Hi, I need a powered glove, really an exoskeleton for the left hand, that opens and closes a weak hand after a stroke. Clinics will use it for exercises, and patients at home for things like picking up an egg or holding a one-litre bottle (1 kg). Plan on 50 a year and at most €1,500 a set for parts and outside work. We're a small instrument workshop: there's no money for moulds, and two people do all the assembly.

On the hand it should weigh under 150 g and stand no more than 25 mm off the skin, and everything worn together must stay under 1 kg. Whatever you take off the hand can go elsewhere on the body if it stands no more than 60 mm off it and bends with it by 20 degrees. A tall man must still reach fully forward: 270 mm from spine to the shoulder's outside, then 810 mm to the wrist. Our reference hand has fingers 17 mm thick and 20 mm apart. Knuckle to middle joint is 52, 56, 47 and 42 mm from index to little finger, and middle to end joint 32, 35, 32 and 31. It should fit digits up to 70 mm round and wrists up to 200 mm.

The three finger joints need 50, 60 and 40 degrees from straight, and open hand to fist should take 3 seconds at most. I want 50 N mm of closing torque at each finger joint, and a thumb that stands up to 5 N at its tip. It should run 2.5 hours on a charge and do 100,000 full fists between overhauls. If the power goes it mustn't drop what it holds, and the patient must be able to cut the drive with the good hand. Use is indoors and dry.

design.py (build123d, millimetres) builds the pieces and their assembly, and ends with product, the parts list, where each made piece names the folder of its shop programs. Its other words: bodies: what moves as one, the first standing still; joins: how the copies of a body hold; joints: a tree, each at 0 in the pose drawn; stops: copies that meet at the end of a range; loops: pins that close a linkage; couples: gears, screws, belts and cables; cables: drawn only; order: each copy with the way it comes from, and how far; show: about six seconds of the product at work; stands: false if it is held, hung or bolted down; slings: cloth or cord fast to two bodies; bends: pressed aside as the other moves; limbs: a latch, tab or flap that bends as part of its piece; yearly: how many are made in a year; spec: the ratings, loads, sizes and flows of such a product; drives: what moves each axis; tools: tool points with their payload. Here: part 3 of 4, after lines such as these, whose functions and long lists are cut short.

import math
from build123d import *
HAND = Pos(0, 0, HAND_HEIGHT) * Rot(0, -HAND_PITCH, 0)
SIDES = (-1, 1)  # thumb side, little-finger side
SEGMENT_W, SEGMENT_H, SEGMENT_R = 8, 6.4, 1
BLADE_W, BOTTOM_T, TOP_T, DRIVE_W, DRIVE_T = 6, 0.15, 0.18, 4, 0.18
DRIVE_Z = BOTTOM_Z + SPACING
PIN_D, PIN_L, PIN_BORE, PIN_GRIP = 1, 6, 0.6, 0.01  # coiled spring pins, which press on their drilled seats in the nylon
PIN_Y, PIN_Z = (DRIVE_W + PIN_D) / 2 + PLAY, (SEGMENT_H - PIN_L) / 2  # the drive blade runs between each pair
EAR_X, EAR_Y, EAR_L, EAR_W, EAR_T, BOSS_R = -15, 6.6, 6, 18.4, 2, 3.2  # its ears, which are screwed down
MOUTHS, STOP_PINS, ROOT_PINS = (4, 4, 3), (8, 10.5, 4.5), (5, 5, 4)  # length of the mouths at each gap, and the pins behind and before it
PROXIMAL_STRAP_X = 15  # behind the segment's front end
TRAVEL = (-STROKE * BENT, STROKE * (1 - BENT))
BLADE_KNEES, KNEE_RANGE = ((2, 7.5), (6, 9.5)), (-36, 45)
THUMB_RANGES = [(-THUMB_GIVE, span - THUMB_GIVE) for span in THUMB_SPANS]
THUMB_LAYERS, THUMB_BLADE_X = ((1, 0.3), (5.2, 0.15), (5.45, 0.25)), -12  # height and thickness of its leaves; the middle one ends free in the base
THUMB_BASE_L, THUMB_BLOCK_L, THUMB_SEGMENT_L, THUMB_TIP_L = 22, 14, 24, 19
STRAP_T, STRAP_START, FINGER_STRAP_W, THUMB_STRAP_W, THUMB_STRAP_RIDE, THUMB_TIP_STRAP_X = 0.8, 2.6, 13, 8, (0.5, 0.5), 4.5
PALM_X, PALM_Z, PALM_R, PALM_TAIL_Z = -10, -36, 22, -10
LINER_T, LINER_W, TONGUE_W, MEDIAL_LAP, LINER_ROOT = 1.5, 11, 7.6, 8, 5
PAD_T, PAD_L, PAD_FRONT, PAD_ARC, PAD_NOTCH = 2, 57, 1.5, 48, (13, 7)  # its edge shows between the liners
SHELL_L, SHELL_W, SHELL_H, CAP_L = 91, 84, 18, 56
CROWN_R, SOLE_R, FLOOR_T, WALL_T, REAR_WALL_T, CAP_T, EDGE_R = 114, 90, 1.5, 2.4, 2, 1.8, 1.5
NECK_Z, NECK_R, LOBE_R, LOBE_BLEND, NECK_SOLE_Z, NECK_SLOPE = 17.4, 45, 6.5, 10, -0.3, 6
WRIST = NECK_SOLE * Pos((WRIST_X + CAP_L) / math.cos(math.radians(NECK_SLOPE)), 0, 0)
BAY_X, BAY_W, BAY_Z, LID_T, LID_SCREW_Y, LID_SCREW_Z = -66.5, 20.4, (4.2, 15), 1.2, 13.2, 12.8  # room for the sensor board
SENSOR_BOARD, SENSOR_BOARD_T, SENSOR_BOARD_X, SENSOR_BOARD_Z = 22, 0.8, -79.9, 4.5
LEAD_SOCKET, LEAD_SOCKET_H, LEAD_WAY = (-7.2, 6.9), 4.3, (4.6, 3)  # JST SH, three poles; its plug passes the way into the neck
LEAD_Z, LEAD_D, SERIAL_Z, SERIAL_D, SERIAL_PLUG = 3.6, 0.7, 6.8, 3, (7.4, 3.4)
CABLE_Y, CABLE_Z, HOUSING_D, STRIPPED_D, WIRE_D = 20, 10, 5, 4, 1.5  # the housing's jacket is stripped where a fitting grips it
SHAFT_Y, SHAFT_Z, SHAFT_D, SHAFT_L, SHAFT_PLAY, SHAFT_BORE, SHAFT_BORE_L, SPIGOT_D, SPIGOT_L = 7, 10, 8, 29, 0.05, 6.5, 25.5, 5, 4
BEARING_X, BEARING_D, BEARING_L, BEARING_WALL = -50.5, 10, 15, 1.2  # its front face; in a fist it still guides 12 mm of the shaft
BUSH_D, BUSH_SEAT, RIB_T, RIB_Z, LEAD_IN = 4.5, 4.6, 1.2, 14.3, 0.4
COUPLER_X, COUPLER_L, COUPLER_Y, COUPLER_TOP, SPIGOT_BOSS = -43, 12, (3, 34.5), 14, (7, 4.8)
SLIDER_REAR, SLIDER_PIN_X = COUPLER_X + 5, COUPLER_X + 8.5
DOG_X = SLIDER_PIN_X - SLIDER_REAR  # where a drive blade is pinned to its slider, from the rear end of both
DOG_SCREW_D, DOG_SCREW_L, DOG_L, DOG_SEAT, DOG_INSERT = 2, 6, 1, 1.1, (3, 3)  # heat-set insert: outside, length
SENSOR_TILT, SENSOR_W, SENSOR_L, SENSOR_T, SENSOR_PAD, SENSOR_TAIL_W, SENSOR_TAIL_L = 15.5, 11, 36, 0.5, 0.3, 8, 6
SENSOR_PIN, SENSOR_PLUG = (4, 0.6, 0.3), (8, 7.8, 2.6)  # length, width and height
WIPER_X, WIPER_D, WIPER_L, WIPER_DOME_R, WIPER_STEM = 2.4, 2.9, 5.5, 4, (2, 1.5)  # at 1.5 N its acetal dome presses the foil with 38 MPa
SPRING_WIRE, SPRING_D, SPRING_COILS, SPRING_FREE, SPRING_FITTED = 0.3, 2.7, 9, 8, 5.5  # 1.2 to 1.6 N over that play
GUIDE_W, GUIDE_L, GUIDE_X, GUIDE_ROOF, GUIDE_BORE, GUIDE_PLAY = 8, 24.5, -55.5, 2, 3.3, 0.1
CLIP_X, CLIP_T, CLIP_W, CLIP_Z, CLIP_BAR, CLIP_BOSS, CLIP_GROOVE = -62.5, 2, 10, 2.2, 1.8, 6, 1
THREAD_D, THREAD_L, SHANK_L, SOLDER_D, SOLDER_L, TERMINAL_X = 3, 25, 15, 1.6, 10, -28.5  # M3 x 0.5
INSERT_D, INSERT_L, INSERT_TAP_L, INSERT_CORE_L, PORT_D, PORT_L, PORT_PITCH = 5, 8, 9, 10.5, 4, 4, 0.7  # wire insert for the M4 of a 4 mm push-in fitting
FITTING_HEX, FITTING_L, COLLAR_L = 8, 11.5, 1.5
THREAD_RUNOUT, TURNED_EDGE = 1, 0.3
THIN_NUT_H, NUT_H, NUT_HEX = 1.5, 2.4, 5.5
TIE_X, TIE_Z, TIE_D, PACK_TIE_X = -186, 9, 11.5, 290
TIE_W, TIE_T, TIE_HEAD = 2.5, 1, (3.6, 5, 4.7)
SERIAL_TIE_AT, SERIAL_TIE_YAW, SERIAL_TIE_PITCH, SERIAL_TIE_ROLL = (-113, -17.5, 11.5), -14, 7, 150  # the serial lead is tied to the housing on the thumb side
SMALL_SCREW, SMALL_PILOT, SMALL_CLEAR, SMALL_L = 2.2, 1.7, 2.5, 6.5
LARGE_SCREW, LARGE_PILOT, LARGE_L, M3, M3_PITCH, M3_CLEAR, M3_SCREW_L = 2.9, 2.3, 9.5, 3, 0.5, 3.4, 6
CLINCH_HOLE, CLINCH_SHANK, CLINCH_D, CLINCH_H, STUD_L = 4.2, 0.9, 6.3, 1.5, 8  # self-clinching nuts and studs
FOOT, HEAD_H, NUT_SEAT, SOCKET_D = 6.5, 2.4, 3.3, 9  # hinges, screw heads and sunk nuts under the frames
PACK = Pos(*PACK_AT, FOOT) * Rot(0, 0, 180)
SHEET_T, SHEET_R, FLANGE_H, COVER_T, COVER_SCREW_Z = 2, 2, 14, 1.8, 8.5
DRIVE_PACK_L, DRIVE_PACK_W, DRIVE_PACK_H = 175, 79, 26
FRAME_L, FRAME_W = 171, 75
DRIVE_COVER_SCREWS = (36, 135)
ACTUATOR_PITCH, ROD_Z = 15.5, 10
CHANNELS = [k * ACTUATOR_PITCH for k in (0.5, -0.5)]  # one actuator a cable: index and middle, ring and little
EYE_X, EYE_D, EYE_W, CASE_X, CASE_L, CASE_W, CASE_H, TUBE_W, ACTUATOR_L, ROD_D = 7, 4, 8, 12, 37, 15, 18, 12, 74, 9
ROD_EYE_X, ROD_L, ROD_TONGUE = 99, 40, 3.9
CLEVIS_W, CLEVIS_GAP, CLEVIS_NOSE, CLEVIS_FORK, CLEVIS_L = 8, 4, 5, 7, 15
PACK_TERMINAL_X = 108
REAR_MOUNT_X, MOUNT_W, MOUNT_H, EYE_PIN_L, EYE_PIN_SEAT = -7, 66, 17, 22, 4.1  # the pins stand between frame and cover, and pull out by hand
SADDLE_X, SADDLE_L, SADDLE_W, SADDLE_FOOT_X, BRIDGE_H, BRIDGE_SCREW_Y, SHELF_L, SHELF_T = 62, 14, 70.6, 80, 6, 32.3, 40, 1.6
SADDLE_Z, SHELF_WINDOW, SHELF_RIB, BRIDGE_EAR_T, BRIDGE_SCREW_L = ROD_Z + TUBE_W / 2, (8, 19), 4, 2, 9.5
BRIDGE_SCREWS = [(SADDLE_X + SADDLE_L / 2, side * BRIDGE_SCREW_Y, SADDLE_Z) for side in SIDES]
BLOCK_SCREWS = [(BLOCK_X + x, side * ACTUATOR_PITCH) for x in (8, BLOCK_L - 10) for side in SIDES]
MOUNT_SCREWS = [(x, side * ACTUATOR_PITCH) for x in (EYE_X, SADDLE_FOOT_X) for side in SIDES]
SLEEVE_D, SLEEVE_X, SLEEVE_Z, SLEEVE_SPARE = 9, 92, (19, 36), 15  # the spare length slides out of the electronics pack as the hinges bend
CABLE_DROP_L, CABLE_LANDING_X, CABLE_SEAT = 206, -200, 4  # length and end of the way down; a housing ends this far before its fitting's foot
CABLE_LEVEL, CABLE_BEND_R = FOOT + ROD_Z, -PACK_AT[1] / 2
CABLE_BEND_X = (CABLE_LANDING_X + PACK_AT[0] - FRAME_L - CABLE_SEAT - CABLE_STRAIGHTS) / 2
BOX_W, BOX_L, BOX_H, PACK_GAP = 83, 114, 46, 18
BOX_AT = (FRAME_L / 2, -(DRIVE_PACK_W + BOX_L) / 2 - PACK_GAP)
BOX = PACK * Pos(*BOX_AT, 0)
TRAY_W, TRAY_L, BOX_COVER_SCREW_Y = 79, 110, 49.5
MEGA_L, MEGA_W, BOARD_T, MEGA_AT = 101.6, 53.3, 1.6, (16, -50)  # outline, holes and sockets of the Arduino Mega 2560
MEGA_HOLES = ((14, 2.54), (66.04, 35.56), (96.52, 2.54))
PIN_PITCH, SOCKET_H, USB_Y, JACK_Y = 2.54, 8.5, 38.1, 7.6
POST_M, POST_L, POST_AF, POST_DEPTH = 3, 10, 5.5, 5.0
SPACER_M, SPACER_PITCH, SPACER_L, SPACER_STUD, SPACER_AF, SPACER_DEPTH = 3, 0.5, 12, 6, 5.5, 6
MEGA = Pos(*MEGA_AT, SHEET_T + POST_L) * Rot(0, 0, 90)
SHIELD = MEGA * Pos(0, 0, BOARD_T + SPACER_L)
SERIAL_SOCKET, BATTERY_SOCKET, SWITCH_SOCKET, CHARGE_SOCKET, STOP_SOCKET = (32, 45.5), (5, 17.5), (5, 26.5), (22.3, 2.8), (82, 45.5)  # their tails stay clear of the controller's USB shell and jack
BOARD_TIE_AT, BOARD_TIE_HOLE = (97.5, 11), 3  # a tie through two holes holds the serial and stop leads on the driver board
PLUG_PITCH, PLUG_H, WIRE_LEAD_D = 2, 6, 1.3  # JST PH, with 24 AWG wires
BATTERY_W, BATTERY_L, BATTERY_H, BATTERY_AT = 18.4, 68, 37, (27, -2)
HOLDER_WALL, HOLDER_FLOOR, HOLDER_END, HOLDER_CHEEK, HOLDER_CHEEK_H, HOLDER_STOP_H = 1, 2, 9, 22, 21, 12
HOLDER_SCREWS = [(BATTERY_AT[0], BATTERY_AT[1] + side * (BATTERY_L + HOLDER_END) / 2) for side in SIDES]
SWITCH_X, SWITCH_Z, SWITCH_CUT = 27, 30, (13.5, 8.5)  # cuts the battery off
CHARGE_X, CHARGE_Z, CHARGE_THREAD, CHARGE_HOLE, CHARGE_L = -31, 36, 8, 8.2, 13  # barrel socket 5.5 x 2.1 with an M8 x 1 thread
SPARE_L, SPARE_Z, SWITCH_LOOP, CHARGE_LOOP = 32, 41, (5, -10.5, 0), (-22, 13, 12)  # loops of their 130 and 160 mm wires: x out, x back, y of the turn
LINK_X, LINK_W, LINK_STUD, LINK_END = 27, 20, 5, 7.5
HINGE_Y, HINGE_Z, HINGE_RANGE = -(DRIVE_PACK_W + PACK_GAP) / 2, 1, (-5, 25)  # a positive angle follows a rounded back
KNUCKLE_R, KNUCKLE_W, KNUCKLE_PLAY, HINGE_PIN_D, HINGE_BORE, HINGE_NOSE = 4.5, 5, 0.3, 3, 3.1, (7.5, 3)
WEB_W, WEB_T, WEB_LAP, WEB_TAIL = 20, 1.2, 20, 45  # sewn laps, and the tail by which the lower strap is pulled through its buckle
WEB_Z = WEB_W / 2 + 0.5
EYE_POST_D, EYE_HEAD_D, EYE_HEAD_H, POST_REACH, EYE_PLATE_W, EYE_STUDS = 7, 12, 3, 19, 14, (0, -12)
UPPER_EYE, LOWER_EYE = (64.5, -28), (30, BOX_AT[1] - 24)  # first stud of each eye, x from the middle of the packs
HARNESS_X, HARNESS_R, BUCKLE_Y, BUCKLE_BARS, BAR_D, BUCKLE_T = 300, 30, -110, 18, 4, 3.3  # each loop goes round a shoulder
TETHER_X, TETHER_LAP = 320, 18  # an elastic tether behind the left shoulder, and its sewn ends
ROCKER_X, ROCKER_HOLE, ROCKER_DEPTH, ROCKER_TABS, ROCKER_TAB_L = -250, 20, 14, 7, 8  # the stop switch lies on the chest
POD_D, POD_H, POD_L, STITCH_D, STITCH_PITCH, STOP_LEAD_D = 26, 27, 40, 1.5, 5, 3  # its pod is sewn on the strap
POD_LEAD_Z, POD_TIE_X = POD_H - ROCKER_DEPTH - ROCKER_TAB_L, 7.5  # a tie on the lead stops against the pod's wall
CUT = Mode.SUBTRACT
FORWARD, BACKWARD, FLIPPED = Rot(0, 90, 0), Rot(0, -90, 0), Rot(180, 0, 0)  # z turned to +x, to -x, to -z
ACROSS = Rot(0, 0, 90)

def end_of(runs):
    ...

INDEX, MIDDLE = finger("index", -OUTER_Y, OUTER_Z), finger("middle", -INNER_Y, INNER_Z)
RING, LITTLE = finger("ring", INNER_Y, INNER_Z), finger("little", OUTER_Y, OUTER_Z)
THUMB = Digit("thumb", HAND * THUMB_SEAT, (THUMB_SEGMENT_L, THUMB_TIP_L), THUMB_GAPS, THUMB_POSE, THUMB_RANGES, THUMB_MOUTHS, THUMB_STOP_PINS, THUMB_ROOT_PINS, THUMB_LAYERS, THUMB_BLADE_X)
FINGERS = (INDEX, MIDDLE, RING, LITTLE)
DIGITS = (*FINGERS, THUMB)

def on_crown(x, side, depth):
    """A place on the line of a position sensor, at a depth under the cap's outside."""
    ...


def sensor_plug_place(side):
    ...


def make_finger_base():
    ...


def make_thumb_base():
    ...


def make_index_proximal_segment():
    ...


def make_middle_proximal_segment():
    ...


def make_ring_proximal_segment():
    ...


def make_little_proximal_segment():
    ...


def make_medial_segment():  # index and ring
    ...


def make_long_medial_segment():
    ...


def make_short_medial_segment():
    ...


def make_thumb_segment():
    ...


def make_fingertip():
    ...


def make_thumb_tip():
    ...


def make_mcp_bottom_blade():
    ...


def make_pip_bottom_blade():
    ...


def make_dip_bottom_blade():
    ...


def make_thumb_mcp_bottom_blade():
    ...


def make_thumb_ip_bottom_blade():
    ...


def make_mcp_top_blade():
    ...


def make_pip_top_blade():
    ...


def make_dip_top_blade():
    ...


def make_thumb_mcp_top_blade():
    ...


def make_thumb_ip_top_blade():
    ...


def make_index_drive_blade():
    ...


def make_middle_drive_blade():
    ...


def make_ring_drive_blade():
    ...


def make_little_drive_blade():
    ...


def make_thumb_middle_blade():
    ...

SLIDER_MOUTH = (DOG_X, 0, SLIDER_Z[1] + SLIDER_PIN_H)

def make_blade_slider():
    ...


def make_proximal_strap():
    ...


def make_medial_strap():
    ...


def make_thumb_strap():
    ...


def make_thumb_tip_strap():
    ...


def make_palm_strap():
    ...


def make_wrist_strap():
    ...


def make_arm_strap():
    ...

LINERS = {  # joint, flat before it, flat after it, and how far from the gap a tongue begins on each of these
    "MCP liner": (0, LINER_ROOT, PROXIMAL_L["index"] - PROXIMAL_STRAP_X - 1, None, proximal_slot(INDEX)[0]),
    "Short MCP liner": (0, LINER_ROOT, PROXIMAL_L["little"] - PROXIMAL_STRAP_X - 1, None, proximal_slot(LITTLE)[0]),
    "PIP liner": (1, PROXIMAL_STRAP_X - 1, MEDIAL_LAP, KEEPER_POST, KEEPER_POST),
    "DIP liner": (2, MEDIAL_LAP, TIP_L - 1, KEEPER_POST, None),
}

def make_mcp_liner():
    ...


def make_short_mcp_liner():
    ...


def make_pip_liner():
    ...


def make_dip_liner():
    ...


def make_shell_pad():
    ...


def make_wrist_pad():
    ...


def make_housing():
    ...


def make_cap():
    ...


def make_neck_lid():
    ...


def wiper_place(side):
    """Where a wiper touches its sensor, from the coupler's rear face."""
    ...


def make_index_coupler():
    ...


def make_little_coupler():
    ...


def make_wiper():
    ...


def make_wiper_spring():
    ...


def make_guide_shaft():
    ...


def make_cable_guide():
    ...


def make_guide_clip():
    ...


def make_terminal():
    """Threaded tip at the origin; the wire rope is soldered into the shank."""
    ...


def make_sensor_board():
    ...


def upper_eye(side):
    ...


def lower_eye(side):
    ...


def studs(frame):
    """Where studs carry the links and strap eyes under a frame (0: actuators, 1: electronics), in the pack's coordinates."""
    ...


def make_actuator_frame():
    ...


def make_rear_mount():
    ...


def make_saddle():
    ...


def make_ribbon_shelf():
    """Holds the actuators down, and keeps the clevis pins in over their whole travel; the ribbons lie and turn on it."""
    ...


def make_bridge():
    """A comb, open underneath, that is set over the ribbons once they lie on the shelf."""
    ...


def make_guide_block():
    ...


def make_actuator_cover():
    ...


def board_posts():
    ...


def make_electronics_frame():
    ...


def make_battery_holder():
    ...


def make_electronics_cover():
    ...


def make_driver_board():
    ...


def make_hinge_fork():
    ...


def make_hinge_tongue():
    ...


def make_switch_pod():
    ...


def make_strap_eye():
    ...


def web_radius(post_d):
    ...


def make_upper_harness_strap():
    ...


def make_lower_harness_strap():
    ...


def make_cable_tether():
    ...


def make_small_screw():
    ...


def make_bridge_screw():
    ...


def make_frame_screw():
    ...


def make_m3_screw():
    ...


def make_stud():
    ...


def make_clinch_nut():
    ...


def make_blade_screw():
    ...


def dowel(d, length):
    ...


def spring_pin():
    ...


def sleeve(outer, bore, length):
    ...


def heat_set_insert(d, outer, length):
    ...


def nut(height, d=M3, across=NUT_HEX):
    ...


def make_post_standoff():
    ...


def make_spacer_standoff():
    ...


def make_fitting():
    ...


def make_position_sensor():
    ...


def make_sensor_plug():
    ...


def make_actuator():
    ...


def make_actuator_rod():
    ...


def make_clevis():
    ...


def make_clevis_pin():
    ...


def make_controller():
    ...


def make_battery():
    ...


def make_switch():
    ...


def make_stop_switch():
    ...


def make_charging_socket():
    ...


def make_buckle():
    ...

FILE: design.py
def make_cable_tie():
    with BuildPart() as tie:
        Cylinder(TIE_D / 2 + TIE_T, TIE_W)
        with Locations(((TIE_D + TIE_HEAD[0]) / 2, 0, 0)):
            Box(*TIE_HEAD)
        Hole(TIE_D / 2)
    return tie.part


def tight_tie(gripped, head_x, head_y=0):
    """A cable tie, drawn tight round a section."""
    with BuildPart() as tie:
        with BuildSketch():
            add(gripped)
            offset(amount=TIE_T)
        extrude(amount=TIE_W / 2, both=True)
        with Locations((head_x + (TIE_T + TIE_HEAD[0]) / 2, head_y)):
            Box(*TIE_HEAD)
        extrude(gripped, amount=TIE_W, both=True, mode=CUT)
    return tie.part


def make_serial_tie():
    apart = (HOUSING_D + SERIAL_D) / 2
    flank = math.degrees(math.acos((SERIAL_D - HOUSING_D) / 2 / apart))
    lower, upper = (Vector(1, 0).rotate(Axis.Z, side * flank) / 2 for side in SIDES)
    lead = Vector(-apart, 0)
    with BuildSketch() as gripped:
        Circle(HOUSING_D / 2)
        with Locations(lead):
            Circle(SERIAL_D / 2)
        Polygon(lower * HOUSING_D, upper * HOUSING_D, lead + upper * SERIAL_D, lead + lower * SERIAL_D, align=None)
    return tight_tie(gripped.sketch, HOUSING_D / 2)


def make_board_tie():
    width = SERIAL_D + STOP_LEAD_D
    with BuildSketch() as gripped:
        with Locations((0, -BOARD_T)):
            Rectangle(width, BOARD_T + SERIAL_D, align=(Align.CENTER, Align.MIN))
        fillet(gripped.vertices().group_by(Axis.Y)[-1], SERIAL_D / 2)
    return tight_tie(gripped.sketch, width / 2, TIE_HEAD[1] / 2)


def make_pod_tie():
    with BuildSketch() as gripped:
        Circle(STOP_LEAD_D / 2)
    return tight_tie(gripped.sketch, STOP_LEAD_D / 2)


def sleeve_path():
    y0, y1 = COVER_T + 2 - DRIVE_PACK_W / 2, BOX_AT[1] + BOX_L / 2 - COVER_T
    return [(SLEEVE_X, y0, SLEEVE_Z[0]), (SLEEVE_X, y1, SLEEVE_Z[1]), (SLEEVE_X, y1 - SLEEVE_SPARE, SLEEVE_Z[1])]


def make_braided_sleeve():
    with BuildPart() as braid:
        with BuildLine() as way:
            Spline(*sleeve_path()[:2], tangents=[(0, -1, 0), (0, -1, 0)])
            Line(*sleeve_path()[1:])
        with BuildSketch(Plane(way.line @ 0, z_dir=way.line % 0)):
            Circle(SLEEVE_D / 2)
            Circle(SLEEVE_D / 2 - 0.4, mode=CUT)
        sweep(path=way.line)
    return braid.part


# ---- Places
PLUG = HAND * Pos(GUIDE_X - GUIDE_L, 0, CABLE_Z)  # rear end of the cable guides
DRIVE_LAYER = Pos(0, 0, DRIVE_Z)
BLADE_PINS = [(digit, n, place * Pos(x, y, PIN_Z)) for digit in DIGITS for n, place in enumerate((digit.fronts[0], *digit.rears)) for x, y in digit.pins(n)]
WIPERS = [HAND * Pos(COUPLER_X, 0, 0) * wiper_place(side) for side in SIDES]

BATTERY = BOX * Pos(*BATTERY_AT, SHEET_T + HOLDER_FLOOR)
SWITCH = BOX * Pos(SWITCH_X, -BOX_L / 2, SWITCH_Z) * Rot(90, 0, 0) * ACROSS
CHARGE = BOX * Pos(CHARGE_X, -BOX_L / 2, CHARGE_Z) * Rot(90, 0, 0)
HINGES = [PACK * Pos(FRAME_L / 2 + side * LINK_X, HINGE_Y, HINGE_Z) for side in SIDES]
POD = PACK * Pos(FRAME_L / 2 + ROCKER_X, UPPER_EYE[1] - POST_REACH + web_radius(EYE_POST_D) + WEB_T / 2, WEB_Z) * Rot(-90, 0, 0)
SERIAL_TIE = HAND * Pos(SERIAL_TIE_AT) * Rot(0, 0, SERIAL_TIE_YAW) * Rot(0, SERIAL_TIE_PITCH, 0) * Rot(SERIAL_TIE_ROLL, 0, 0)
BOARD_TIE = BOX * SHIELD * Pos(*BOARD_TIE_AT, BOARD_T)
HARNESS = [PACK * Pos(FRAME_L / 2, 0, WEB_Z) * Rot(0, 90 - 90 * side, 0) * Rot(-90, 0, 0) for side in SIDES]
STUD_PLACES = [PACK * Pos(x, y, 0) for x, y in studs(0) + studs(1)]
COVER_PLACES = [*((PACK * Pos(x, 0, COVER_SCREW_Z) * Rot(-90 * side, 0, 0), DRIVE_PACK_W, FRAME_W) for side in SIDES for x in DRIVE_COVER_SCREWS),
                *((BOX * Pos(0, end * BOX_COVER_SCREW_Y, COVER_SCREW_Z) * Rot(0, 90 * side, 0), BOX_W, TRAY_W) for side in SIDES for end in SIDES)]  # with the widths of cover and frame


def slider_place(digit):
    return digit.fronts[0] * Pos(SLIDER_REAR, 0, 0)


def blade_screw_place(digit):
    return slider_place(digit) * Pos(DOG_X, 0, DRIVE_Z + DRIVE_T / 2 + DOG_SCREW_L - DOG_L)


def bottom_place(digit, k):
    return digit.fronts[k] * Pos(-digit.mouths[k] - digit.bottom_runs(k)[0], 0, digit.bottom_z)


def top_place(digit, k):
    return digit.fronts[k] * Pos(-digit.mouths[k] - digit.top_runs(k)[0], 0, digit.top_z)


def liner_place(digit, name):
    k, before = LINERS[name][:2]
    return digit.fronts[k] * Pos(-before, 0, -LINER_T / 2)


def copies(shape, places):
    return [place * shape for place in places]


if __name__ == "__main__":
    assembly = Compound(children=[
        HAND * make_housing(),  # Housing-1
        HAND * make_cap(),  # Cap-1
        HAND * Pos(-SHELL_L, 0, 0) * make_neck_lid(),  # Neck lid-1
        HAND * Pos(PAD_FRONT - PAD_L / 2, 0, 0) * ACROSS * make_shell_pad(),  # Shell pad-1
        HAND * Pos(PALM_X, 0, 0) * ACROSS * make_palm_strap(),  # Palm strap-1
        HAND * WRIST * ACROSS.inverse() * make_wrist_strap(),  # Wrist strap-1
        *copies(make_wrist_pad(), [HAND * WRIST * Rot(0, 0, 90 * side) for side in SIDES]),  # Wrist pad
        Pos(CABLE_BEND_X, 0, CABLE_LEVEL) * ACROSS * make_arm_strap(),  # Arm strap-1
        *copies(make_finger_base(), [d.fronts[0] for d in FINGERS]),  # Finger base
        INDEX.rears[0] * make_index_proximal_segment(),  # Index proximal segment-1
        MIDDLE.rears[0] * make_middle_proximal_segment(),  # Middle proximal segment-1
        RING.rears[0] * make_ring_proximal_segment(),  # Ring proximal segment-1
        LITTLE.rears[0] * make_little_proximal_segment(),  # Little proximal segment-1
        *copies(make_medial_segment(), [INDEX.rears[1], RING.rears[1]]),  # Medial segment
        MIDDLE.rears[1] * make_long_medial_segment(),  # Long medial segment-1
        LITTLE.rears[1] * make_short_medial_segment(),  # Short medial segment-1
        *copies(make_fingertip(), [d.rears[2] for d in FINGERS]),  # Fingertip
        THUMB.fronts[0] * make_thumb_base(),  # Thumb base-1
        THUMB.rears[0] * make_thumb_segment(),  # Thumb segment-1
        THUMB.rears[1] * make_thumb_tip(),  # Thumb tip-1
        *copies(make_mcp_bottom_blade(), [bottom_place(d, 0) for d in FINGERS]),  # MCP bottom blade
        *copies(make_pip_bottom_blade(), [bottom_place(d, 1) for d in FINGERS]),  # PIP bottom blade
        *copies(make_dip_bottom_blade(), [bottom_place(d, 2) for d in FINGERS]),  # DIP bottom blade
        bottom_place(THUMB, 0) * make_thumb_mcp_bottom_blade(),  # Thumb MCP bottom blade-1
        bottom_place(THUMB, 1) * make_thumb_ip_bottom_blade(),  # Thumb IP bottom blade-1
        *copies(make_mcp_top_blade(), [top_place(d, 0) for d in FINGERS]),  # MCP top blade
        *copies(make_pip_top_blade(), [top_place(d, 1) for d in FINGERS]),  # PIP top blade
        *copies(make_dip_top_blade(), [top_place(d, 2) for d in FINGERS]),  # DIP top blade
        top_place(THUMB, 0) * make_thumb_mcp_top_blade(),  # Thumb MCP top blade-1
        top_place(THUMB, 1) * make_thumb_ip_top_blade(),  # Thumb IP top blade-1
        slider_place(INDEX) * DRIVE_LAYER * make_index_drive_blade(),  # Index drive blade-1
        slider_place(MIDDLE) * DRIVE_LAYER * make_middle_drive_blade(),  # Middle drive blade-1
        slider_place(RING) * DRIVE_LAYER * make_ring_drive_blade(),  # Ring drive blade-1
        slider_place(LITTLE) * DRIVE_LAYER * make_little_drive_blade(),  # Little drive blade-1
        THUMB.fronts[0] * Pos(THUMB_BLADE_X, 0, THUMB.middle_z) * make_thumb_middle_blade(),  # Thumb middle blade-1
        *copies(spring_pin(), [place for _, _, place in BLADE_PINS]),  # Blade pin
        *copies(make_blade_slider(), [slider_place(d) for d in FINGERS]),  # Blade slider
        *copies(make_blade_screw(), [blade_screw_place(d) for d in FINGERS]),  # Blade screw
        *copies(heat_set_insert(DOG_SCREW_D, *DOG_INSERT), [slider_place(d) * Pos(SLIDER_MOUTH) for d in FINGERS]),  # Slider insert
        *copies(make_mcp_liner(), [liner_place(d, "MCP liner") for d in FINGERS[:2]]),  # MCP liner
        *copies(make_short_mcp_liner(), [liner_place(d, "Short MCP liner") for d in FINGERS[2:]]),  # Short MCP liner
        *copies(make_pip_liner(), [liner_place(d, "PIP liner") for d in FINGERS]),  # PIP liner
        *copies(make_dip_liner(), [liner_place(d, "DIP liner") for d in FINGERS]),  # DIP liner
        *copies(make_proximal_strap(), [d.fronts[1] * Pos(-PROXIMAL_STRAP_X, 0, 0) * ACROSS for d in FINGERS]),  # Proximal strap
        *copies(make_medial_strap(), [d.rears[1] * Pos(d.lengths[1] / 2, 0, 0) * ACROSS for d in FINGERS]),  # Medial strap
        THUMB.rears[0] * Pos(THUMB_SEGMENT_L / 2, 0, 0) * ACROSS.inverse() * make_thumb_strap(),  # Thumb strap-1
        THUMB.rears[1] * Pos(THUMB_TIP_STRAP_X, 0, 0) * ACROSS.inverse() * make_thumb_tip_strap(),  # Thumb tip strap-1
        HAND * Pos(COUPLER_X, 0, 0) * make_index_coupler(),  # Index coupler-1
        HAND * Pos(COUPLER_X, 0, 0) * make_little_coupler(),  # Little coupler-1
        *copies(make_guide_shaft(), [HAND * Pos(COUPLER_X, side * SHAFT_Y, SHAFT_Z) * BACKWARD for side in SIDES]),  # Guide shaft
        *copies(sleeve(BEARING_D, SHAFT_D, BEARING_L), [HAND * Pos(BEARING_X, side * SHAFT_Y, SHAFT_Z) * BACKWARD for side in SIDES]),  # Linear bearing
        *copies(sleeve(BUSH_D, THREAD_D + 0.1, COUPLER_L), [HAND * Pos(COUPLER_X, side * CABLE_Y, CABLE_Z) * FORWARD for side in SIDES]),  # Coupler bush
        *copies(nut(THIN_NUT_H), [HAND * Pos(x, side * CABLE_Y, CABLE_Z) * FORWARD * ACROSS for side in SIDES for x in (COUPLER_X - THIN_NUT_H, COUPLER_X + COUPLER_L)]),  # Coupler nut
        *copies(make_wiper(), WIPERS),  # Wiper
        *copies(make_wiper_spring(), [place * Pos(0, 0, -WIPER_L - SPRING_FITTED) for place in WIPERS]),  # Wiper spring
        *copies(make_position_sensor(), [HAND * on_crown(-CAP_L, side, CAP_T + SENSOR_PAD) for side in SIDES]),  # Position sensor
        *copies(make_sensor_plug(), [HAND * sensor_plug_place(side) for side in SIDES]),  # Sensor plug
        *copies(make_cable_guide(), [HAND * Pos(GUIDE_X, side * CABLE_Y, CABLE_Z) for side in SIDES]),  # Cable guide
        HAND * make_guide_clip(),  # Guide clip-1
        HAND * Pos(SENSOR_BOARD_X, 0, SENSOR_BOARD_Z) * make_sensor_board(),  # Sensor board-1
        *copies(make_cable_tie(), [HAND * Pos(TIE_X, 0, TIE_Z) * FORWARD, PACK * Pos(PACK_TIE_X, 0, ROD_Z) * FORWARD]),  # Cable tie
        SERIAL_TIE * FORWARD * ACROSS * make_serial_tie(),  # Serial tie-1
        BOARD_TIE * FORWARD * ACROSS * make_board_tie(),  # Board tie-1
        POD * Pos(POD_TIE_X, 0, POD_LEAD_Z) * FORWARD * ACROSS * make_pod_tie(),  # Pod tie-1
        *copies(make_terminal(), [*(HAND * Pos(TERMINAL_X, side * CABLE_Y, CABLE_Z) * BACKWARD for side in SIDES), *(PACK * Pos(PACK_TERMINAL_X, y, ROD_Z) * FORWARD for y in CHANNELS)]),  # Terminal
        *copies(sleeve(INSERT_D, PORT_D, INSERT_L), [*(PLUG * Pos(0, side * CABLE_Y, 0) * FORWARD for side in SIDES), *(PACK * Pos(FRAME_L, y, ROD_Z) * BACKWARD for y in CHANNELS)]),  # Thread insert
        *copies(make_fitting(), [*(PLUG * Pos(0, side * CABLE_Y, 0) * BACKWARD for side in SIDES), *(PACK * Pos(FRAME_L, y, ROD_Z) * FORWARD for y in CHANNELS)]),  # Fitting
        *copies(make_small_screw(), [
            *(HAND * Pos(-SHELL_L - LID_T, side * LID_SCREW_Y, LID_SCREW_Z) * BACKWARD for side in SIDES),
            HAND * Pos(CLIP_X, 0, CLIP_Z) * FLIPPED,
            *(d.fronts[0] * Pos(EAR_X, side * EAR_Y, SEGMENT_H) for d in FINGERS for side in SIDES)]),  # Small screw
        PACK * make_actuator_frame(),  # Actuator frame-1
        PACK * make_rear_mount(),  # Rear mount-1
        PACK * make_saddle(),  # Saddle-1
        PACK * make_ribbon_shelf(),  # Ribbon shelf-1
        PACK * make_bridge(),  # Bridge-1
        *copies(make_bridge_screw(), [PACK * Pos(x, y, z + SHELF_T + BRIDGE_EAR_T) for x, y, z in BRIDGE_SCREWS]),  # Bridge screw
        PACK * make_guide_block(),  # Guide block-1
        PACK * make_actuator_cover(),  # Actuator cover-1
        *copies(make_actuator(), [PACK * Pos(0, y, ROD_Z) for y in CHANNELS]),  # Actuator
        *copies(make_actuator_rod(), [PACK * Pos(ROD_EYE_X, y, ROD_Z) for y in CHANNELS]),  # Actuator rod
        *copies(dowel(EYE_D, EYE_PIN_L), [PACK * Pos(EYE_X, y, SHEET_T) for y in CHANNELS]),  # Actuator pin
        *copies(make_clevis(), [PACK * Pos(ROD_EYE_X, y, ROD_Z) for y in CHANNELS]),  # Clevis
        *copies(make_clevis_pin(), [PACK * Pos(ROD_EYE_X, y, ROD_Z + CLEVIS_W / 2) for y in CHANNELS]),  # Clevis pin
        *copies(nut(NUT_H), [PACK * Pos(ROD_EYE_X + CLEVIS_L, y, ROD_Z) * FORWARD for y in CHANNELS]),  # Lock nut
        PACK * make_braided_sleeve(),  # Braided sleeve-1
        BOX * make_electronics_frame(),  # Electronics frame-1
        BOX * make_battery_holder(),  # Battery holder-1
        BOX * make_electronics_cover(),  # Electronics cover-1
        BATTERY * make_battery(),  # Battery-1
        SWITCH * make_switch(),  # Cut-off switch-1
        CHARGE * make_charging_socket(),  # Charging socket-1
        CHARGE * Pos(0, 0, -COVER_T) * FLIPPED * nut(4, CHARGE_THREAD, 13),  # Socket nut-1
        BOX * MEGA * make_controller(),  # Controller-1
        BOX * SHIELD * make_driver_board(),  # Driver board-1
        *copies(make_post_standoff(), [BOX * Pos(x, y, SHEET_T) for x, y in board_posts()]),  # Post
        *copies(make_spacer_standoff(), [BOX * MEGA * Pos(x, y, BOARD_T) for x, y in MEGA_HOLES]),  # Spacer
        *copies(make_m3_screw(), [*(BOX * Pos(x, y, 0) * FLIPPED for x, y in board_posts()), *(BOX * SHIELD * Pos(x, y, BOARD_T) for x, y in MEGA_HOLES)]),  # Board screw
        *copies(make_frame_screw(), [*(PACK * Pos(x, y, 0) * FLIPPED for x, y in MOUNT_SCREWS + BLOCK_SCREWS), *(BOX * Pos(x, y, 0) * FLIPPED for x, y in HOLDER_SCREWS)]),  # Frame screw
        *copies(make_m3_screw(), [place * Pos(0, 0, cover / 2) for place, cover, _ in COVER_PLACES]),  # Cover screw
        *copies(make_clinch_nut(), [place * Pos(0, 0, frame / 2 - SHEET_T) * FLIPPED for place, _, frame in COVER_PLACES]),  # Clinch nut
        *copies(make_hinge_fork(), HINGES),  # Hinge fork
        *copies(make_hinge_tongue(), HINGES),  # Hinge tongue
        *copies(dowel(HINGE_PIN_D, LINK_W), [place * Pos(-LINK_W / 2, 0, 0) * FORWARD for place in HINGES]),  # Hinge pin
        *copies(make_strap_eye(), [PACK * eye(side) for eye in (upper_eye, lower_eye) for side in SIDES]),  # Strap eye
        *copies(make_stud(), [place * Pos(0, 0, SHEET_T) * FLIPPED for place in STUD_PLACES]),  # Stud
        *copies(nut(NUT_H), [place * Pos(0, 0, -NUT_SEAT) * FLIPPED for place in STUD_PLACES]),  # Stud nut
        *copies(make_upper_harness_strap(), HARNESS),  # Upper harness strap
        *copies(make_lower_harness_strap(), HARNESS),  # Lower harness strap
        PACK * Pos(TETHER_X, 0, ROD_Z) * Rot(90, 0, 0) * ACROSS * make_cable_tether(),  # Cable tether-1
        *copies(make_buckle(), [PACK * Pos(FRAME_L / 2 + side * HARNESS_X, BUCKLE_Y, 0) for side in SIDES]),  # Buckle
        POD * make_switch_pod(),  # Switch pod-1
        POD * Pos(0, 0, POD_H) * make_stop_switch(),  # Stop switch-1
    ])


# ---- The product
def at(place, *point):
    return [round(v, 3) for v in (place * Pos(*point)).position] if point else [round(v, 3) for v in place.position]


def way(place, *direction):
    return [round(v, 5) for v in ((place * Pos(*direction)).position - place.position).normalized()]


def each(piece, *numbers):
    return [f"{piece}-{n}" for n in numbers]


def thread(male, d, pitch, start, end):
    return {"male": male, "d": d, "pitch": pitch, "from": list(start), "to": list(end)}


def made(material, finish, *names, **more):
    return {name: {"folder": name.lower().replace(" ", "_"), "material": material, "finish": finish, **more} for name in names}


def put(place, direction, travel, *names):
    return {"put": list(names), "from": way(place, *direction), "travel": travel}


def threaded(*names):
    return {"put": list(names), "in_place": "threaded"}


UP, DOWN, AHEAD, BEHIND, NEAR, FAR = (0, 0, 1), (0, 0, -1), (1, 0, 0), (-1, 0, 0), (0, -1, 0), (0, 1, 0)
MEDIALS = ("Medial segment-1", "Long medial segment-1", "Medial segment-2", "Short medial segment-1")
MCP_LINERS = each("MCP liner", 1, 2) + each("Short MCP liner", 1, 2)
BLADE_JOINTS = ("MCP", "PIP", "DIP", "Thumb MCP", "Thumb IP")
ACTUATOR = "miniature linear actuator 6 V, 100:1 gearing, 30 mm stroke, 40 N, 6 mm/s, with potentiometer"
CLEVIS = "clevis M3 with 4 mm snap pin"
pieces = {
    **made("PA12", "white plastic", "Housing", "Cap", "Neck lid", "Guide clip", "Finger base", "Fingertip", "Thumb base", "Thumb segment", "Thumb tip", "Blade slider", "Index coupler", "Little coupler",
           "Medial segment", "Long medial segment", "Short medial segment", *(f"{digit.name.capitalize()} proximal segment" for digit in FINGERS)),
    **made("stainless spring steel 301", "blackened steel", *(f"{joint} {layer} blade" for joint in BLADE_JOINTS for layer in ("bottom", "top")), *(f"{digit.name.capitalize()} drive blade" for digit in FINGERS), "Thumb middle blade", flexible=True),
    **made("fabric", "white fabric", "Proximal strap", "Medial strap", "Thumb strap", "Thumb tip strap", "Palm strap", "Wrist strap", "Arm strap", flexible=True),
    **made("fabric", "black fabric", *LINERS, "Upper harness strap", "Lower harness strap", "Cable tether", flexible=True),
    **made("foam", "#b4d3dc foam", "Shell pad", "Wrist pad"),
    **made("bearing steel 100Cr6", "nickel", "Guide shaft"),
    **made("aluminium 5052-H32", "aluminium", "Actuator frame", "Electronics frame"),
    **made("brass C360", "nickel", "Terminal", threads=[thread(True, THREAD_D, 0.5, (0, 0, 0), (0, 0, THREAD_L - THREAD_RUNOUT))]),
    **made("acetal (POM)", "white plastic", "Wiper"),
    **made("stainless steel 304", "stainless steel", "Wiper spring"),
    **made("HDPE", "#e9e9e2 plastic", "Cable guide", "Guide block"),
    **made("PLA", "white plastic", "Rear mount", "Saddle", "Ribbon shelf", "Bridge", "Actuator cover", "Battery holder", "Electronics cover"),
    **made("PA12", "white plastic", "Hinge fork", "Hinge tongue", "Strap eye", "Switch pod"),
    **made("FR4", "green", "Sensor board", "Driver board"),
    "Blade pin": {"bought": f"coiled spring pin ISO 8750 {PIN_D} x {PIN_L}", "material": "stainless steel", "finish": "stainless steel"},
    "Hinge pin": {"bought": f"ISO2338 {HINGE_PIN_D}x{LINK_W}"},
    "Actuator pin": {"bought": f"ISO2338 {EYE_D}x{EYE_PIN_L}"},
    "Blade screw": {"bought": f"socket set screw with dog point, ISO 4028 M{DOG_SCREW_D} x {DOG_SCREW_L}", "material": "steel", "finish": "blackened steel", "grams": 0.08,
                    "threads": [thread(True, DOG_SCREW_D, 0.4, (0, 0, 0), (0, 0, DOG_L - DOG_SCREW_L))]},
    "Slider insert": {"bought": f"INSERT M{DOG_SCREW_D}x{DOG_INSERT[1]}"},
    "Small screw": {"bought": f"TAPPING {SMALL_SCREW}x{SMALL_L}"},
    "Bridge screw": {"bought": f"TAPPING {SMALL_SCREW}x{BRIDGE_SCREW_L}"},
    "Frame screw": {"bought": f"TAPPING {LARGE_SCREW}x{LARGE_L}"},
    "Board screw": {"bought": f"ISO7045 M3x{M3_SCREW_L}"},
    "Cover screw": {"bought": f"ISO7045 M3x{M3_SCREW_L}"},
    "Clinch nut": {"bought": "CLINCH M3"},
    "Stud": {"bought": f"STUD M3x{STUD_L}"},
    "Stud nut": {"bought": "ISO4032 M3"},
    "Coupler nut": {"bought": "ISO4035 M3"},
    "Lock nut": {"bought": "ISO4032 M3"},
    "Post": {"bought": "hexagon standoff M3 x 10, female-female, 5.5 across flats, brass", "material": "brass", "finish": "brass", "grams": 1.76,
             "threads": [thread(False, POST_M, 0.5, (0, 0, end), (0, 0, POST_DEPTH)) for end in (0, POST_L)]},
    "Spacer": {"bought": "male-female hexagon standoff M3 x 12 + 6, 5.5 across flats, brass", "material": "brass", "finish": "brass", "grams": 2.67,
               "threads": [thread(True, SPACER_M, SPACER_PITCH, (0, 0, -1.5 * SPACER_PITCH), (0, 0, -SPACER_STUD)), thread(False, SPACER_M, SPACER_PITCH, (0, 0, SPACER_L), (0, 0, SPACER_L - SPACER_DEPTH))]},
    "Linear bearing": {"bought": f"polymer linear plain bearing {SHAFT_D} x {BEARING_D} x {BEARING_L}", "material": "pom", "finish": "#d9c93a plastic", "grams": 0.6},
    "Coupler bush": {"bought": "polymer bush 3 x 4.5 x 12", "material": "pom", "finish": "#d9c93a plastic", "grams": 0.15},
    "Position sensor": {"bought": "membrane potentiometer 25 mm, 10k, self-adhesive", "material": "PET", "finish": "#2fa3b5 plastic", "grams": 0.4},
    "Sensor plug": {"bought": "crimp socket housing, 3 poles, 2.54 mm pitch", "material": "pa66", "finish": "#c9ccc8 plastic", "grams": 0.25},
    "Thread insert": {"bought": f"wire thread insert M4 x {INSERT_L}", "material": "stainless steel", "finish": "stainless steel", "grams": 0.3,
                      "threads": [thread(True, INSERT_D, PORT_PITCH, (0, 0, 0), (0, 0, INSERT_L)), thread(False, PORT_D, PORT_PITCH, (0, 0, 0), (0, 0, INSERT_L))]},
    "Fitting": {"bought": f"push-in fitting M4, straight, gripping a Bowden housing of {STRIPPED_D} mm", "material": "brass", "finish": "nickel", "grams": 3,
                "threads": [thread(True, PORT_D, PORT_PITCH, (0, 0, 0), (0, 0, -PORT_L))]},
    "Actuator": {"bought": ACTUATOR, "material": "PA6-GF30", "finish": "black plastic", "grams": 30},
    "Actuator rod": {"bought": ACTUATOR, "material": "aluminium", "finish": "aluminium", "grams": 5},
    "Clevis": {"bought": CLEVIS, "material": "steel", "finish": "zinc steel", "grams": 4.5, "threads": [thread(False, M3, 0.5, (CLEVIS_L, 0, 0), (CLEVIS_FORK, 0, 0))]},
    "Clevis pin": {"bought": CLEVIS, "material": "steel", "finish": "zinc steel", "grams": 1.1},
    "Controller": {"bought": "Arduino Mega 2560 microcontroller board, 5 V 0.5 W", "material": "FR4", "finish": "#12707c plastic", "grams": 37},
    "Battery": {"bought": "lithium-ion battery 7.2 V 1.7 Ah, with protection board and thermistor", "material": "ABS", "finish": "black plastic", "grams": 92},
    "Cut-off switch": {"bought": "rectangular rocker switch 15 x 10.5, cut-out 13.5 x 8.5, 1-pole, 3 A", "material": "pa66", "finish": "black plastic", "grams": 1.9},
    "Stop switch": {"bought": "round rocker switch, hole 20, on-off, 6 A 250 V", "material": "pa66", "finish": "#c0281e plastic", "grams": 5},
    "Charging socket": {"bought": "JACK 5.5x2.1"},
    "Socket nut": {"bought": "ISO4035 M8x1"},
    "Buckle": {"bought": "ladder-lock buckle for 20 mm webbing, acetal", "material": "pom", "finish": "black plastic", "grams": 2.5},
    **{name: {"bought": "cable tie 2.5 x 100, nylon, 80 N", "material": "pa66", "finish": "black plastic", "grams": 0.3, "flexible": True} for name in ("Cable tie", "Serial tie", "Board tie")},
    "Pod tie": {"bought": "nylon cable tie, 2.5 wide, 80 N, drawn tight on a 3 mm lead and cut short", "material": "pa66", "finish": "black plastic", "grams": 0.3},
    "Braided sleeve": {"bought": "split braided cable sleeve 9 mm, wrap-around", "material": "fabric", "finish": "black fabric", "grams": 0.5, "flexible": True},
}

bodies = {"frame": ["Housing-1"]}
joins, joints, stops, couples, limbs, loops, bends, slings, drives, cables, order = ([] for _ in range(11))

def enter_digit(digit, axes, chain, segments, layers, blade, straps, liners=()):
    """Enters the links and flexures of a digit, and gives the steps by which it is put together."""
    pins = [each("Blade pin", *(m for m, pin in enumerate(BLADE_PINS, 1) if pin[:2] == (digit, k))) for k in range(len(segments))]
    joins.extend([pin, segment, "press"] for segment, row in zip(segments, pins) for pin in row)
    steps = [{"put": [segments[0]]}]
    for k in digit.joints:
        bottom, top = layers[k] % "bottom", layers[k] % "top"
        front, pivot, span = digit.fronts[k], digit.pivot(k), list(digit.ranges[k])
        bodies[chain[k]] += [bottom, *liners[k:k + 1]]
        bodies[chain[k + 1]] = [segments[k + 1], top, *pins[k + 1], *straps[k:k + 1]]
        # A strap is wound round its segment, through the keepers, and closed by its hook-and-loop lap; the thumb's tip has no keepers
        joins.extend([strap, segments[k + 1], "glue" if k == digit.joints[-1] else "tie"] for strap in straps[k:k + 1])
        joins.extend([strip, segment, "glue"] for strip in liners[k:k + 1] for segment in segments[k:k + 2])
        slings.extend([strip, *chain[k:k + 2]] for strip in liners[k:k + 1])
        joints.append({"name": axes[k], "type": "hinge", "on": chain[k], "moves": chain[k + 1], "at": at(pivot), "axis": way(pivot, *FAR), "range": span, "flexes": bottom})
        # The top blade's free end bends with the joint, and runs in the pocket behind the gap
        limbs.append({"name": f"{axes[k]} top blade", "of": top, "box": [[-1, -5, -10], [digit.top_runs(k)[0] + digit.mouths[k] + digit.gaps[k] / 2 + 1, 5, 1]], "at": at(pivot), "axis": way(pivot, *NEAR), "range": span})
        loops.append({"between": [chain[k], limbs[-1]["name"]], "type": "slot", "at": at(front, -2, 0, digit.top_z), "along": way(front, *AHEAD), "axis": way(front, *FAR)})
        steps += [put(front, AHEAD, 30, bottom, top), put(front, UP, 8, *pins[k][-2:]), put(digit.rears[k], AHEAD, 10, segments[k + 1])]
        if k != digit.joints[-1]:
            steps.append(put(digit.rears[k], UP, 8, *pins[k + 1][:2]))
    return steps + [threaded(blade), put(digit.rears[-1], UP, 8, *pins[-1]), *(put(digit.rears[k], DOWN, 20, strip) for k, strip in enumerate(liners)), threaded(*straps)]


def blade_ends(digit, blade, roots, spans, shares=(1 / 2, 1 / 2)):
    """Enters the two ends of a middle blade, which begin at these shares of its bends behind and before the first segment, and gives their names."""
    runs = digit.middle_runs()
    rear, front = (end_of(runs[:2 * k + 1] + [(digit.pose[k] * share, runs[2 * k + 1][1])]).position.X for k, share in enumerate(shares))
    for end, box, turn, root, span in zip(("rear", "front"), ([[-1, -5, -10], [rear, 5, 1]], [[front, -5, -100], [200, 5, 1]]), (NEAR, FAR), roots, spans):
        limbs.append({"name": f"{digit.name} blade {end}", "of": blade, "box": box, "at": at(root), "axis": way(root, *turn), "range": list(span)})
    return [limb["name"] for limb in limbs[-2:]]


# Two drives: an actuator rod, and at its cable's other end the coupler of two fingers.
# Each drive runs from the open hand's stop to that of the fist.
DRIVES = (("index and middle", "index coupler"), ("ring and little", "little coupler"))
for n, (name, follower) in enumerate(DRIVES, 1):
    rod, guide = PACK * Pos(ROD_EYE_X, CHANNELS[n - 1], ROD_Z), HAND * Pos(COUPLER_X, SIDES[n - 1] * SHAFT_Y, SHAFT_Z)
    bodies[f"{name} rod"] = [f"Actuator rod-{n}", f"Clevis-{n}", f"Clevis pin-{n}", f"Lock nut-{n}", f"Terminal-{n + 2}"]
    bodies[follower] = [f"{follower.capitalize()}-1", f"Guide shaft-{n}", f"Coupler bush-{n}", f"Wiper-{n}", f"Wiper spring-{n}", f"Terminal-{n}", *each("Coupler nut", 2 * n - 1, 2 * n)]
    joins += [[f"Guide shaft-{n}", bodies[follower][0], "glue"], [f"Linear bearing-{n}", "Housing-1", "press"], [f"Position sensor-{n}", "Cap-1", "glue"]]
    joins += [[part, f"Terminal-{n}", "glue"] for part in each("Coupler nut", 2 * n - 1, 2 * n)]  # removable threadlocker
    joints += [{"name": name, "type": "slide", "on": "frame", "moves": f"{name} rod", "at": at(rod), "axis": way(rod, *AHEAD), "range": list(TRAVEL)},
               {"name": follower, "type": "slide", "on": "frame", "moves": follower, "at": at(guide), "axis": way(guide, *AHEAD), "range": list(TRAVEL)}]
    couples.append({"follows": follower, "drive": name, "ratio": 1, "cable": True})
    drives.append({"joint": name, "by": [f"Actuator-{n}", f"Actuator rod-{n}"], "rated": 40, "peak": 42, "speed": 6})

for n, digit in enumerate(FINGERS, 1):
    follower, blade, slider = DRIVES[(n - 1) // 2][1], f"{digit.name.capitalize()} drive blade-1", [f"Blade slider-{n}", f"Slider insert-{n}", f"Blade screw-{n}"]
    segments = [f"Finger base-{n}", f"{digit.name.capitalize()} proximal segment-1", MEDIALS[n - 1], f"Fingertip-{n}"]
    chain = ["frame", *(f"{digit.name} {link}" for link in ("proximal", "medial", "tip"))]
    layers = [f"{joint} %s blade-{n}" for joint in BLADE_JOINTS[:3]]
    steps = enter_digit(digit, [f"{digit.name} {joint}" for joint in BLADE_JOINTS[:3]], chain, segments, layers, blade,
                        [f"Proximal strap-{n}", f"Medial strap-{n}"], [MCP_LINERS[n - 1], f"PIP liner-{n}", f"DIP liner-{n}"])
    order.append({"group": f"{digit.name} mechanism", "steps": [*steps, put(digit.fronts[0], BEHIND, 30, slider[0]), *(put(digit.fronts[0], UP, 8, part) for part in slider[1:])]})
    bodies[follower] += slider
    joins.append([slider[1], slider[0], "press"])
    stops.append({"joint": follower, "at": TRAVEL[1], "between": [slider[0], segments[0]]})
    # The drive blade is a link of its own. It slides through the segments and is pinned in the slider and in the tip, which closes the loop that curls the finger.
    # That sets only the sum of the three angles, which stiffness and the grasped thing share out.
    sliding, guide = f"{digit.name} blade", digit.rears[0] * Pos(digit.lengths[0] / 2, 0, DRIVE_Z)
    bodies[sliding] = [blade]
    joints.append({"name": sliding, "type": "slide", "on": chain[1], "moves": sliding, "at": at(guide), "axis": way(guide, *AHEAD), "range": list(TRAVEL)})
    rear, front = blade_ends(digit, blade, [place * Pos(x, 0, z) for place, (x, z) in zip(digit.fronts, BLADE_KNEES)], [KNEE_RANGE] * 2, (1 / 2, 1 / 3))
    loops += [{"between": [follower, rear], "at": at(slider_place(digit), DOG_X, 0, DRIVE_Z), "axis": way(guide, *FAR)},
              {"between": [chain[-1], front], "at": at(digit.rears[-1], ROOT_PINS[-1], 0, DRIVE_Z), "axis": way(guide, *FAR)}]
    bends += [*([rear, part] for part in (*segments[:2], slider[0])), [blade, segments[1]], *([front, part] for part in segments[2:])]
    bends += [[blade, layer % "top"] for layer in layers]  # pushed, it bears on the top blades

# The thumb is moved only by the wearer and by what the fingers press against it. Its middle blade is pinned in the tip and slides in the base.
chain, blade = ["frame", "thumb proximal", "thumb tip"], "Thumb middle blade-1"
order.append({"group": "thumb mechanism", "steps": enter_digit(THUMB, ["thumb MCP", "thumb IP"], chain, ["Thumb base-1", "Thumb segment-1", "Thumb tip-1"],
                                                               [f"{joint} %s blade-1" for joint in BLADE_JOINTS[3:]], blade, ["Thumb strap-1", "Thumb tip strap-1"])})
bodies[chain[1]].append(blade)
for link, end, guide in zip(chain[::2], blade_ends(THUMB, blade, map(THUMB.pivot, THUMB.joints), THUMB_RANGES), (THUMB.fronts[0] * Pos(THUMB_BLADE_X / 2, 0, 0), THUMB.rears[1] * Pos(3, 0, 0))):
    loops.append({"between": [link, end], "type": "slot", "at": at(guide, 0, 0, THUMB.middle_z), "along": way(guide, *AHEAD), "axis": way(guide, *FAR)})

# The two packs are hinged together, and the wearer's back sets their angle
LOWER_PACK = "electronics pack"
bodies[LOWER_PACK] = [
    *(f"{piece}-1" for piece in ("Electronics frame", "Electronics cover", "Battery holder", "Battery", "Cut-off switch", "Charging socket", "Socket nut", "Controller", "Driver board", "Board tie")),
    *each("Post", 1, 2, 3), *each("Spacer", 1, 2, 3), *each("Board screw", *range(1, 7)), *each("Frame screw", 9, 10), *each("Cover screw", 5, 6, 7, 8), *each("Clinch nut", 5, 6, 7, 8),
    *each("Hinge tongue", 1, 2), *each("Strap eye", 3, 4), *each("Stud", *range(9, 17)), *each("Stud nut", *range(9, 17))]
joints.append({"name": "pack hinge", "type": "hinge", "on": "frame", "moves": LOWER_PACK, "at": at(HINGES[0]), "axis": way(PACK, *AHEAD), "range": list(HINGE_RANGE), "holds_by": "load", "lifted": True})
slings += [[strap, "frame", LOWER_PACK] for strap in each("Lower harness strap", 1, 2)]
bends.append(["Braided sleeve-1", "Electronics cover-1"])

joins += [["Cap-1", "Housing-1", "snap"], ["Shell pad-1", "Housing-1", "glue"], ["Thumb base-1", "Housing-1", "glue"],
          ["Cut-off switch-1", "Electronics cover-1", "snap"], ["Stop switch-1", "Switch pod-1", "snap"], ["Switch pod-1", "Upper harness strap-1", "sew"], ["Board tie-1", "Driver board-1", "tie"]]
for n in (1, 2):
    joins += [[f"Hinge pin-{n}", f"Hinge fork-{n}", "press"], [f"Wrist pad-{n}", "Wrist strap-1", "glue"]]
    joins.append([f"Sensor plug-{n}", f"Position sensor-{n}", "press"])  # pushed on: its contacts grip the pins
joins += [["Wrist strap-1", "Housing-1", "sew"], ["Palm strap-1", "Cap-1", "sew"], ["Cable tether-1", "Upper harness strap-2", "sew"]]
# The harness is sewn, but for the tail of each lower strap, which its buckle grips by friction
joins += [[f"{strap} harness strap-{n}", part, "sew"] for k, strap in enumerate(("Upper", "Lower")) for n in (1, 2) for part in (f"Strap eye-{2 * k + n}", f"Buckle-{n}")]
joins += [[f"Clinch nut-{n}", "Actuator frame-1" if n <= 4 else "Electronics frame-1", "press"] for n in range(1, 9)]
joins += [[f"Stud-{n}", "Actuator frame-1" if n <= 8 else "Electronics frame-1", "press"] for n in range(1, 17)]
joins += [[f"Stud nut-{n}", f"Stud-{n}", "glue"] for n in range(1, 17)]  # removable threadlocker


def route(place, *points, body="frame"):
    """Points (x, y, z, direction) of a cable, in the coordinates of a place."""
    return [[body, at(place, *point[:3]), way(place, *point[3])] for point in points]


def bundle(y, z):
    """A line's way from the tie on the forearm, through the arm strap's eye and round to the tie before the actuator pack; the bundle twists half a turn."""
    points = route(HAND, (TIE_X, y, TIE_Z + z, BEHIND), (TIE_X - 24, y, TIE_Z + z + 1, (-1, 0, 0.12)))
    points += route(Pos(CABLE_LANDING_X, 0, CABLE_LEVEL), (0, y, z, BEHIND))
    for turn in range(0, 181, 30):
        points += route(Pos(CABLE_BEND_X, -CABLE_BEND_R, CABLE_LEVEL) * Rot(0, 0, turn) * Pos(0, CABLE_BEND_R, 0) * Rot(turn, 0, 0), (0, y, z, BEHIND))
    return points + route(PACK, (PACK_TIE_X, -y, ROD_Z - z, BEHIND))


def bowden(n, hand_end, lie, wire_start):
    """Wire rope and housing of drive n; the housing's jacket is stripped inside its fittings."""
    y, collar = CHANNELS[n], FITTING_L + COLLAR_L
    housing = hand_end + bundle(*lie) + route(PACK, (FRAME_L + collar + 8, y, ROD_Z, BEHIND), (FRAME_L + collar + 1, y, ROD_Z, BEHIND), (FRAME_L + CABLE_SEAT, y, ROD_Z, BEHIND))
    wire_end = route(PACK, (PACK_TERMINAL_X + THREAD_L + SHANK_L, y, ROD_Z, BEHIND), body=f"{DRIVES[n][0]} rod")
    layers = (("steel", wire_start + housing + wire_end), ("black rubber", housing), ("black rubber", housing[1:-1]))
    return [{"d": d, "finish": finish, "through": through} for d, (finish, through) in zip((WIRE_D, STRIPPED_D, HOUSING_D), layers)]


def board_plug(socket, dx=0, dy=0):
    return route(BOX * SHIELD, (socket[0] + dx, socket[1] + dy, BOARD_T + PLUG_H, DOWN), body=LOWER_PACK)


def under_board_tie(side):
    """A lead's way in through the cover's notch and under the tie on the driver board."""
    return route(BOARD_TIE, *((x, side * SERIAL_D / 2, SERIAL_D / 2, BEHIND) for x in (TIE_W, -TIE_W)), body=LOWER_PACK)


def spare_loop(x_out, x_back, y, z):
    """A wire of the cover lies in a long loop over the boards, so that it is plugged in with the cover lying beside its frame."""
    turn = abs(x_back - x_out) / 2
    return route(BOX, (x_out, y - SPARE_L, z, FAR), (x_out, y, z, FAR), ((x_out + x_back) / 2, y + turn, z, (x_back - x_out, 0, 0)), (x_back, y, z, NEAR), (x_back, y - SPARE_L, z, NEAR), body=LOWER_PACK)


# Supply: 7.2 V from the battery, by three wires with its thermistor, through a 2 A fuse and the cut-off switch.
# Charging: an 8.4 V, 0.8 A lithium-ion charger plugs into the socket in the cover, which feeds the battery through a diode and that fuse.
# Motor rail: that supply, 0.62 A at most, through the stop switch on the chest by its two-core lead, to one dual MOSFET bridge (1 A a channel).
# The stop switch cuts the drives, whatever the controller does; switched on again, it makes the controller open the hand.
# Logic: 5 V, 0.16 A from a regulator on the driver board, for controller, actuator potentiometers and sensor board; 3.3 V, 50 mA for the radio.
# Each actuator (6 V, 0.45 A at stall): one bridge channel and one analogue input, by its five-core ribbon through the braided sleeve.
# A shunt holds each channel to 0.31 A, which is 42 N; the controller reads it and ends a grasp at 0.30 A, 40 N, which a warm motor reaches from 5.4 V.
# It also ends a move when the potentiometer stands for 0.2 s, or after 4 s; if it hangs, its watchdog resets it and the bridges go to sleep.
# Opening is allowed 40% of that force in the fist, where the blades' spring-back helps, 75% half closed, and all of it over the last quarter of the way.
# That straightens a finger joint with about 35 N mm, and with 20 to 30 at the very end.
# Each position sensor: an analogue input of the sensor board, by three wires with a plug at each end; that board reports by the four-core serial lead.
for n, side in enumerate(SIDES):
    y = side * CABLE_Y
    housing = route(PLUG, *((-x, y, 0, BEHIND) for x in (CABLE_SEAT, FITTING_L + COLLAR_L + 1)))
    if side < 0:
        housing += route(SERIAL_TIE, (0, 0, 0, BEHIND))
    housing += route(HAND, (-132, 0.6 * y, CABLE_Z - 3.2 * side, (-1, -0.3 * side, 0)))
    cables += bowden(n, housing, (2.6 * side, 1.2), route(HAND, (TERMINAL_X - THREAD_L - SHANK_L, y, CABLE_Z, BEHIND), body=DRIVES[n][1]))
    for k, colour in zip((-1, 0, 1), ("black", "#28348a", "#c0392b")):  # in by the neck's side, up before the board, and back between the shafts
        x, inward = BAY_X - 1.2 + k * LEAD_D, (0, -side, 0)
        lead = route(HAND * sensor_plug_place(side), (-SENSOR_PLUG[0], -side * k * PIN_PITCH, 0, BEHIND))
        lead += route(HAND, (x - 6, side * 32, 7.5, (0.3, 0, -1)), *((x, side * y, LEAD_Z, inward) for y in (CABLE_Y + LOBE_R, 4)), (x, side, SERIAL_Z, UP), (BAY_X - 9, side, 13 + k * LEAD_D, BEHIND))
        lead += route(HAND * Pos(SENSOR_BOARD_X, 0, SENSOR_BOARD_Z + SENSOR_BOARD_T), (LEAD_SOCKET[0] - k, side * LEAD_SOCKET[1], LEAD_SOCKET_H, DOWN))
        cables.append({"d": LEAD_D, "finish": f"{colour} rubber", "through": lead})
serial = route(HAND, (-SHELL_L + 2, 0, SERIAL_Z, BEHIND), (-SHELL_L, 0, SERIAL_Z, BEHIND), (-SHELL_L - 9.5, -7, 8.2, (-0.3, -1, 0.2)))
serial += route(SERIAL_TIE, (0, -(HOUSING_D + SERIAL_D) / 2, 0, BEHIND)) + bundle(0, -3)
serial += route(PACK, (FRAME_L + 22, -33, 26, (-1, -0.3, 0.15)), (FRAME_L - 20, -47, 29, BEHIND))
serial += route(PACK, (SLEEVE_X + 17, -47, 29, BEHIND), body=LOWER_PACK) + under_board_tie(-1)
serial += route(BOX * SHIELD, (MEGA_L - 19, 18, 5.5, (-0.5, 1, 0.3)), (60, SERIAL_SOCKET[1], 14, BEHIND), body=LOWER_PACK)
cables.append({"d": SERIAL_D, "finish": "black rubber", "through": serial + board_plug(SERIAL_SOCKET)})
stop_lead = route(POD, *((x, 0, POD_LEAD_Z, AHEAD) for x in (POD_TIE_X - TIE_W / 2, POD_TIE_X, POD_L / 2)), *((x, 0, STOP_LEAD_D / 2, AHEAD) for x in (POD_L, 115)))
stop_lead += route(PACK, (-10, -43, 24, (1, -0.2, 0.25)), (20, -47, 29, AHEAD))
stop_lead += route(PACK, (SLEEVE_X - 14, -47, 29, AHEAD), (SLEEVE_X - STOP_LEAD_D, BOX_AT[1] + BOX_L / 2 - 1, 29, NEAR), body=LOWER_PACK) + under_board_tie(1)
stop_lead += route(BOX * SHIELD, (MEGA_L - 16.5, 22, 5, (-0.1, 1, 0.4)), (STOP_SOCKET[0] + 1, STOP_SOCKET[1] - 8, 13, (-0.1, 1, 0.2)), body=LOWER_PACK)
cables.append({"d": STOP_LEAD_D, "finish": "black rubber", "through": stop_lead})
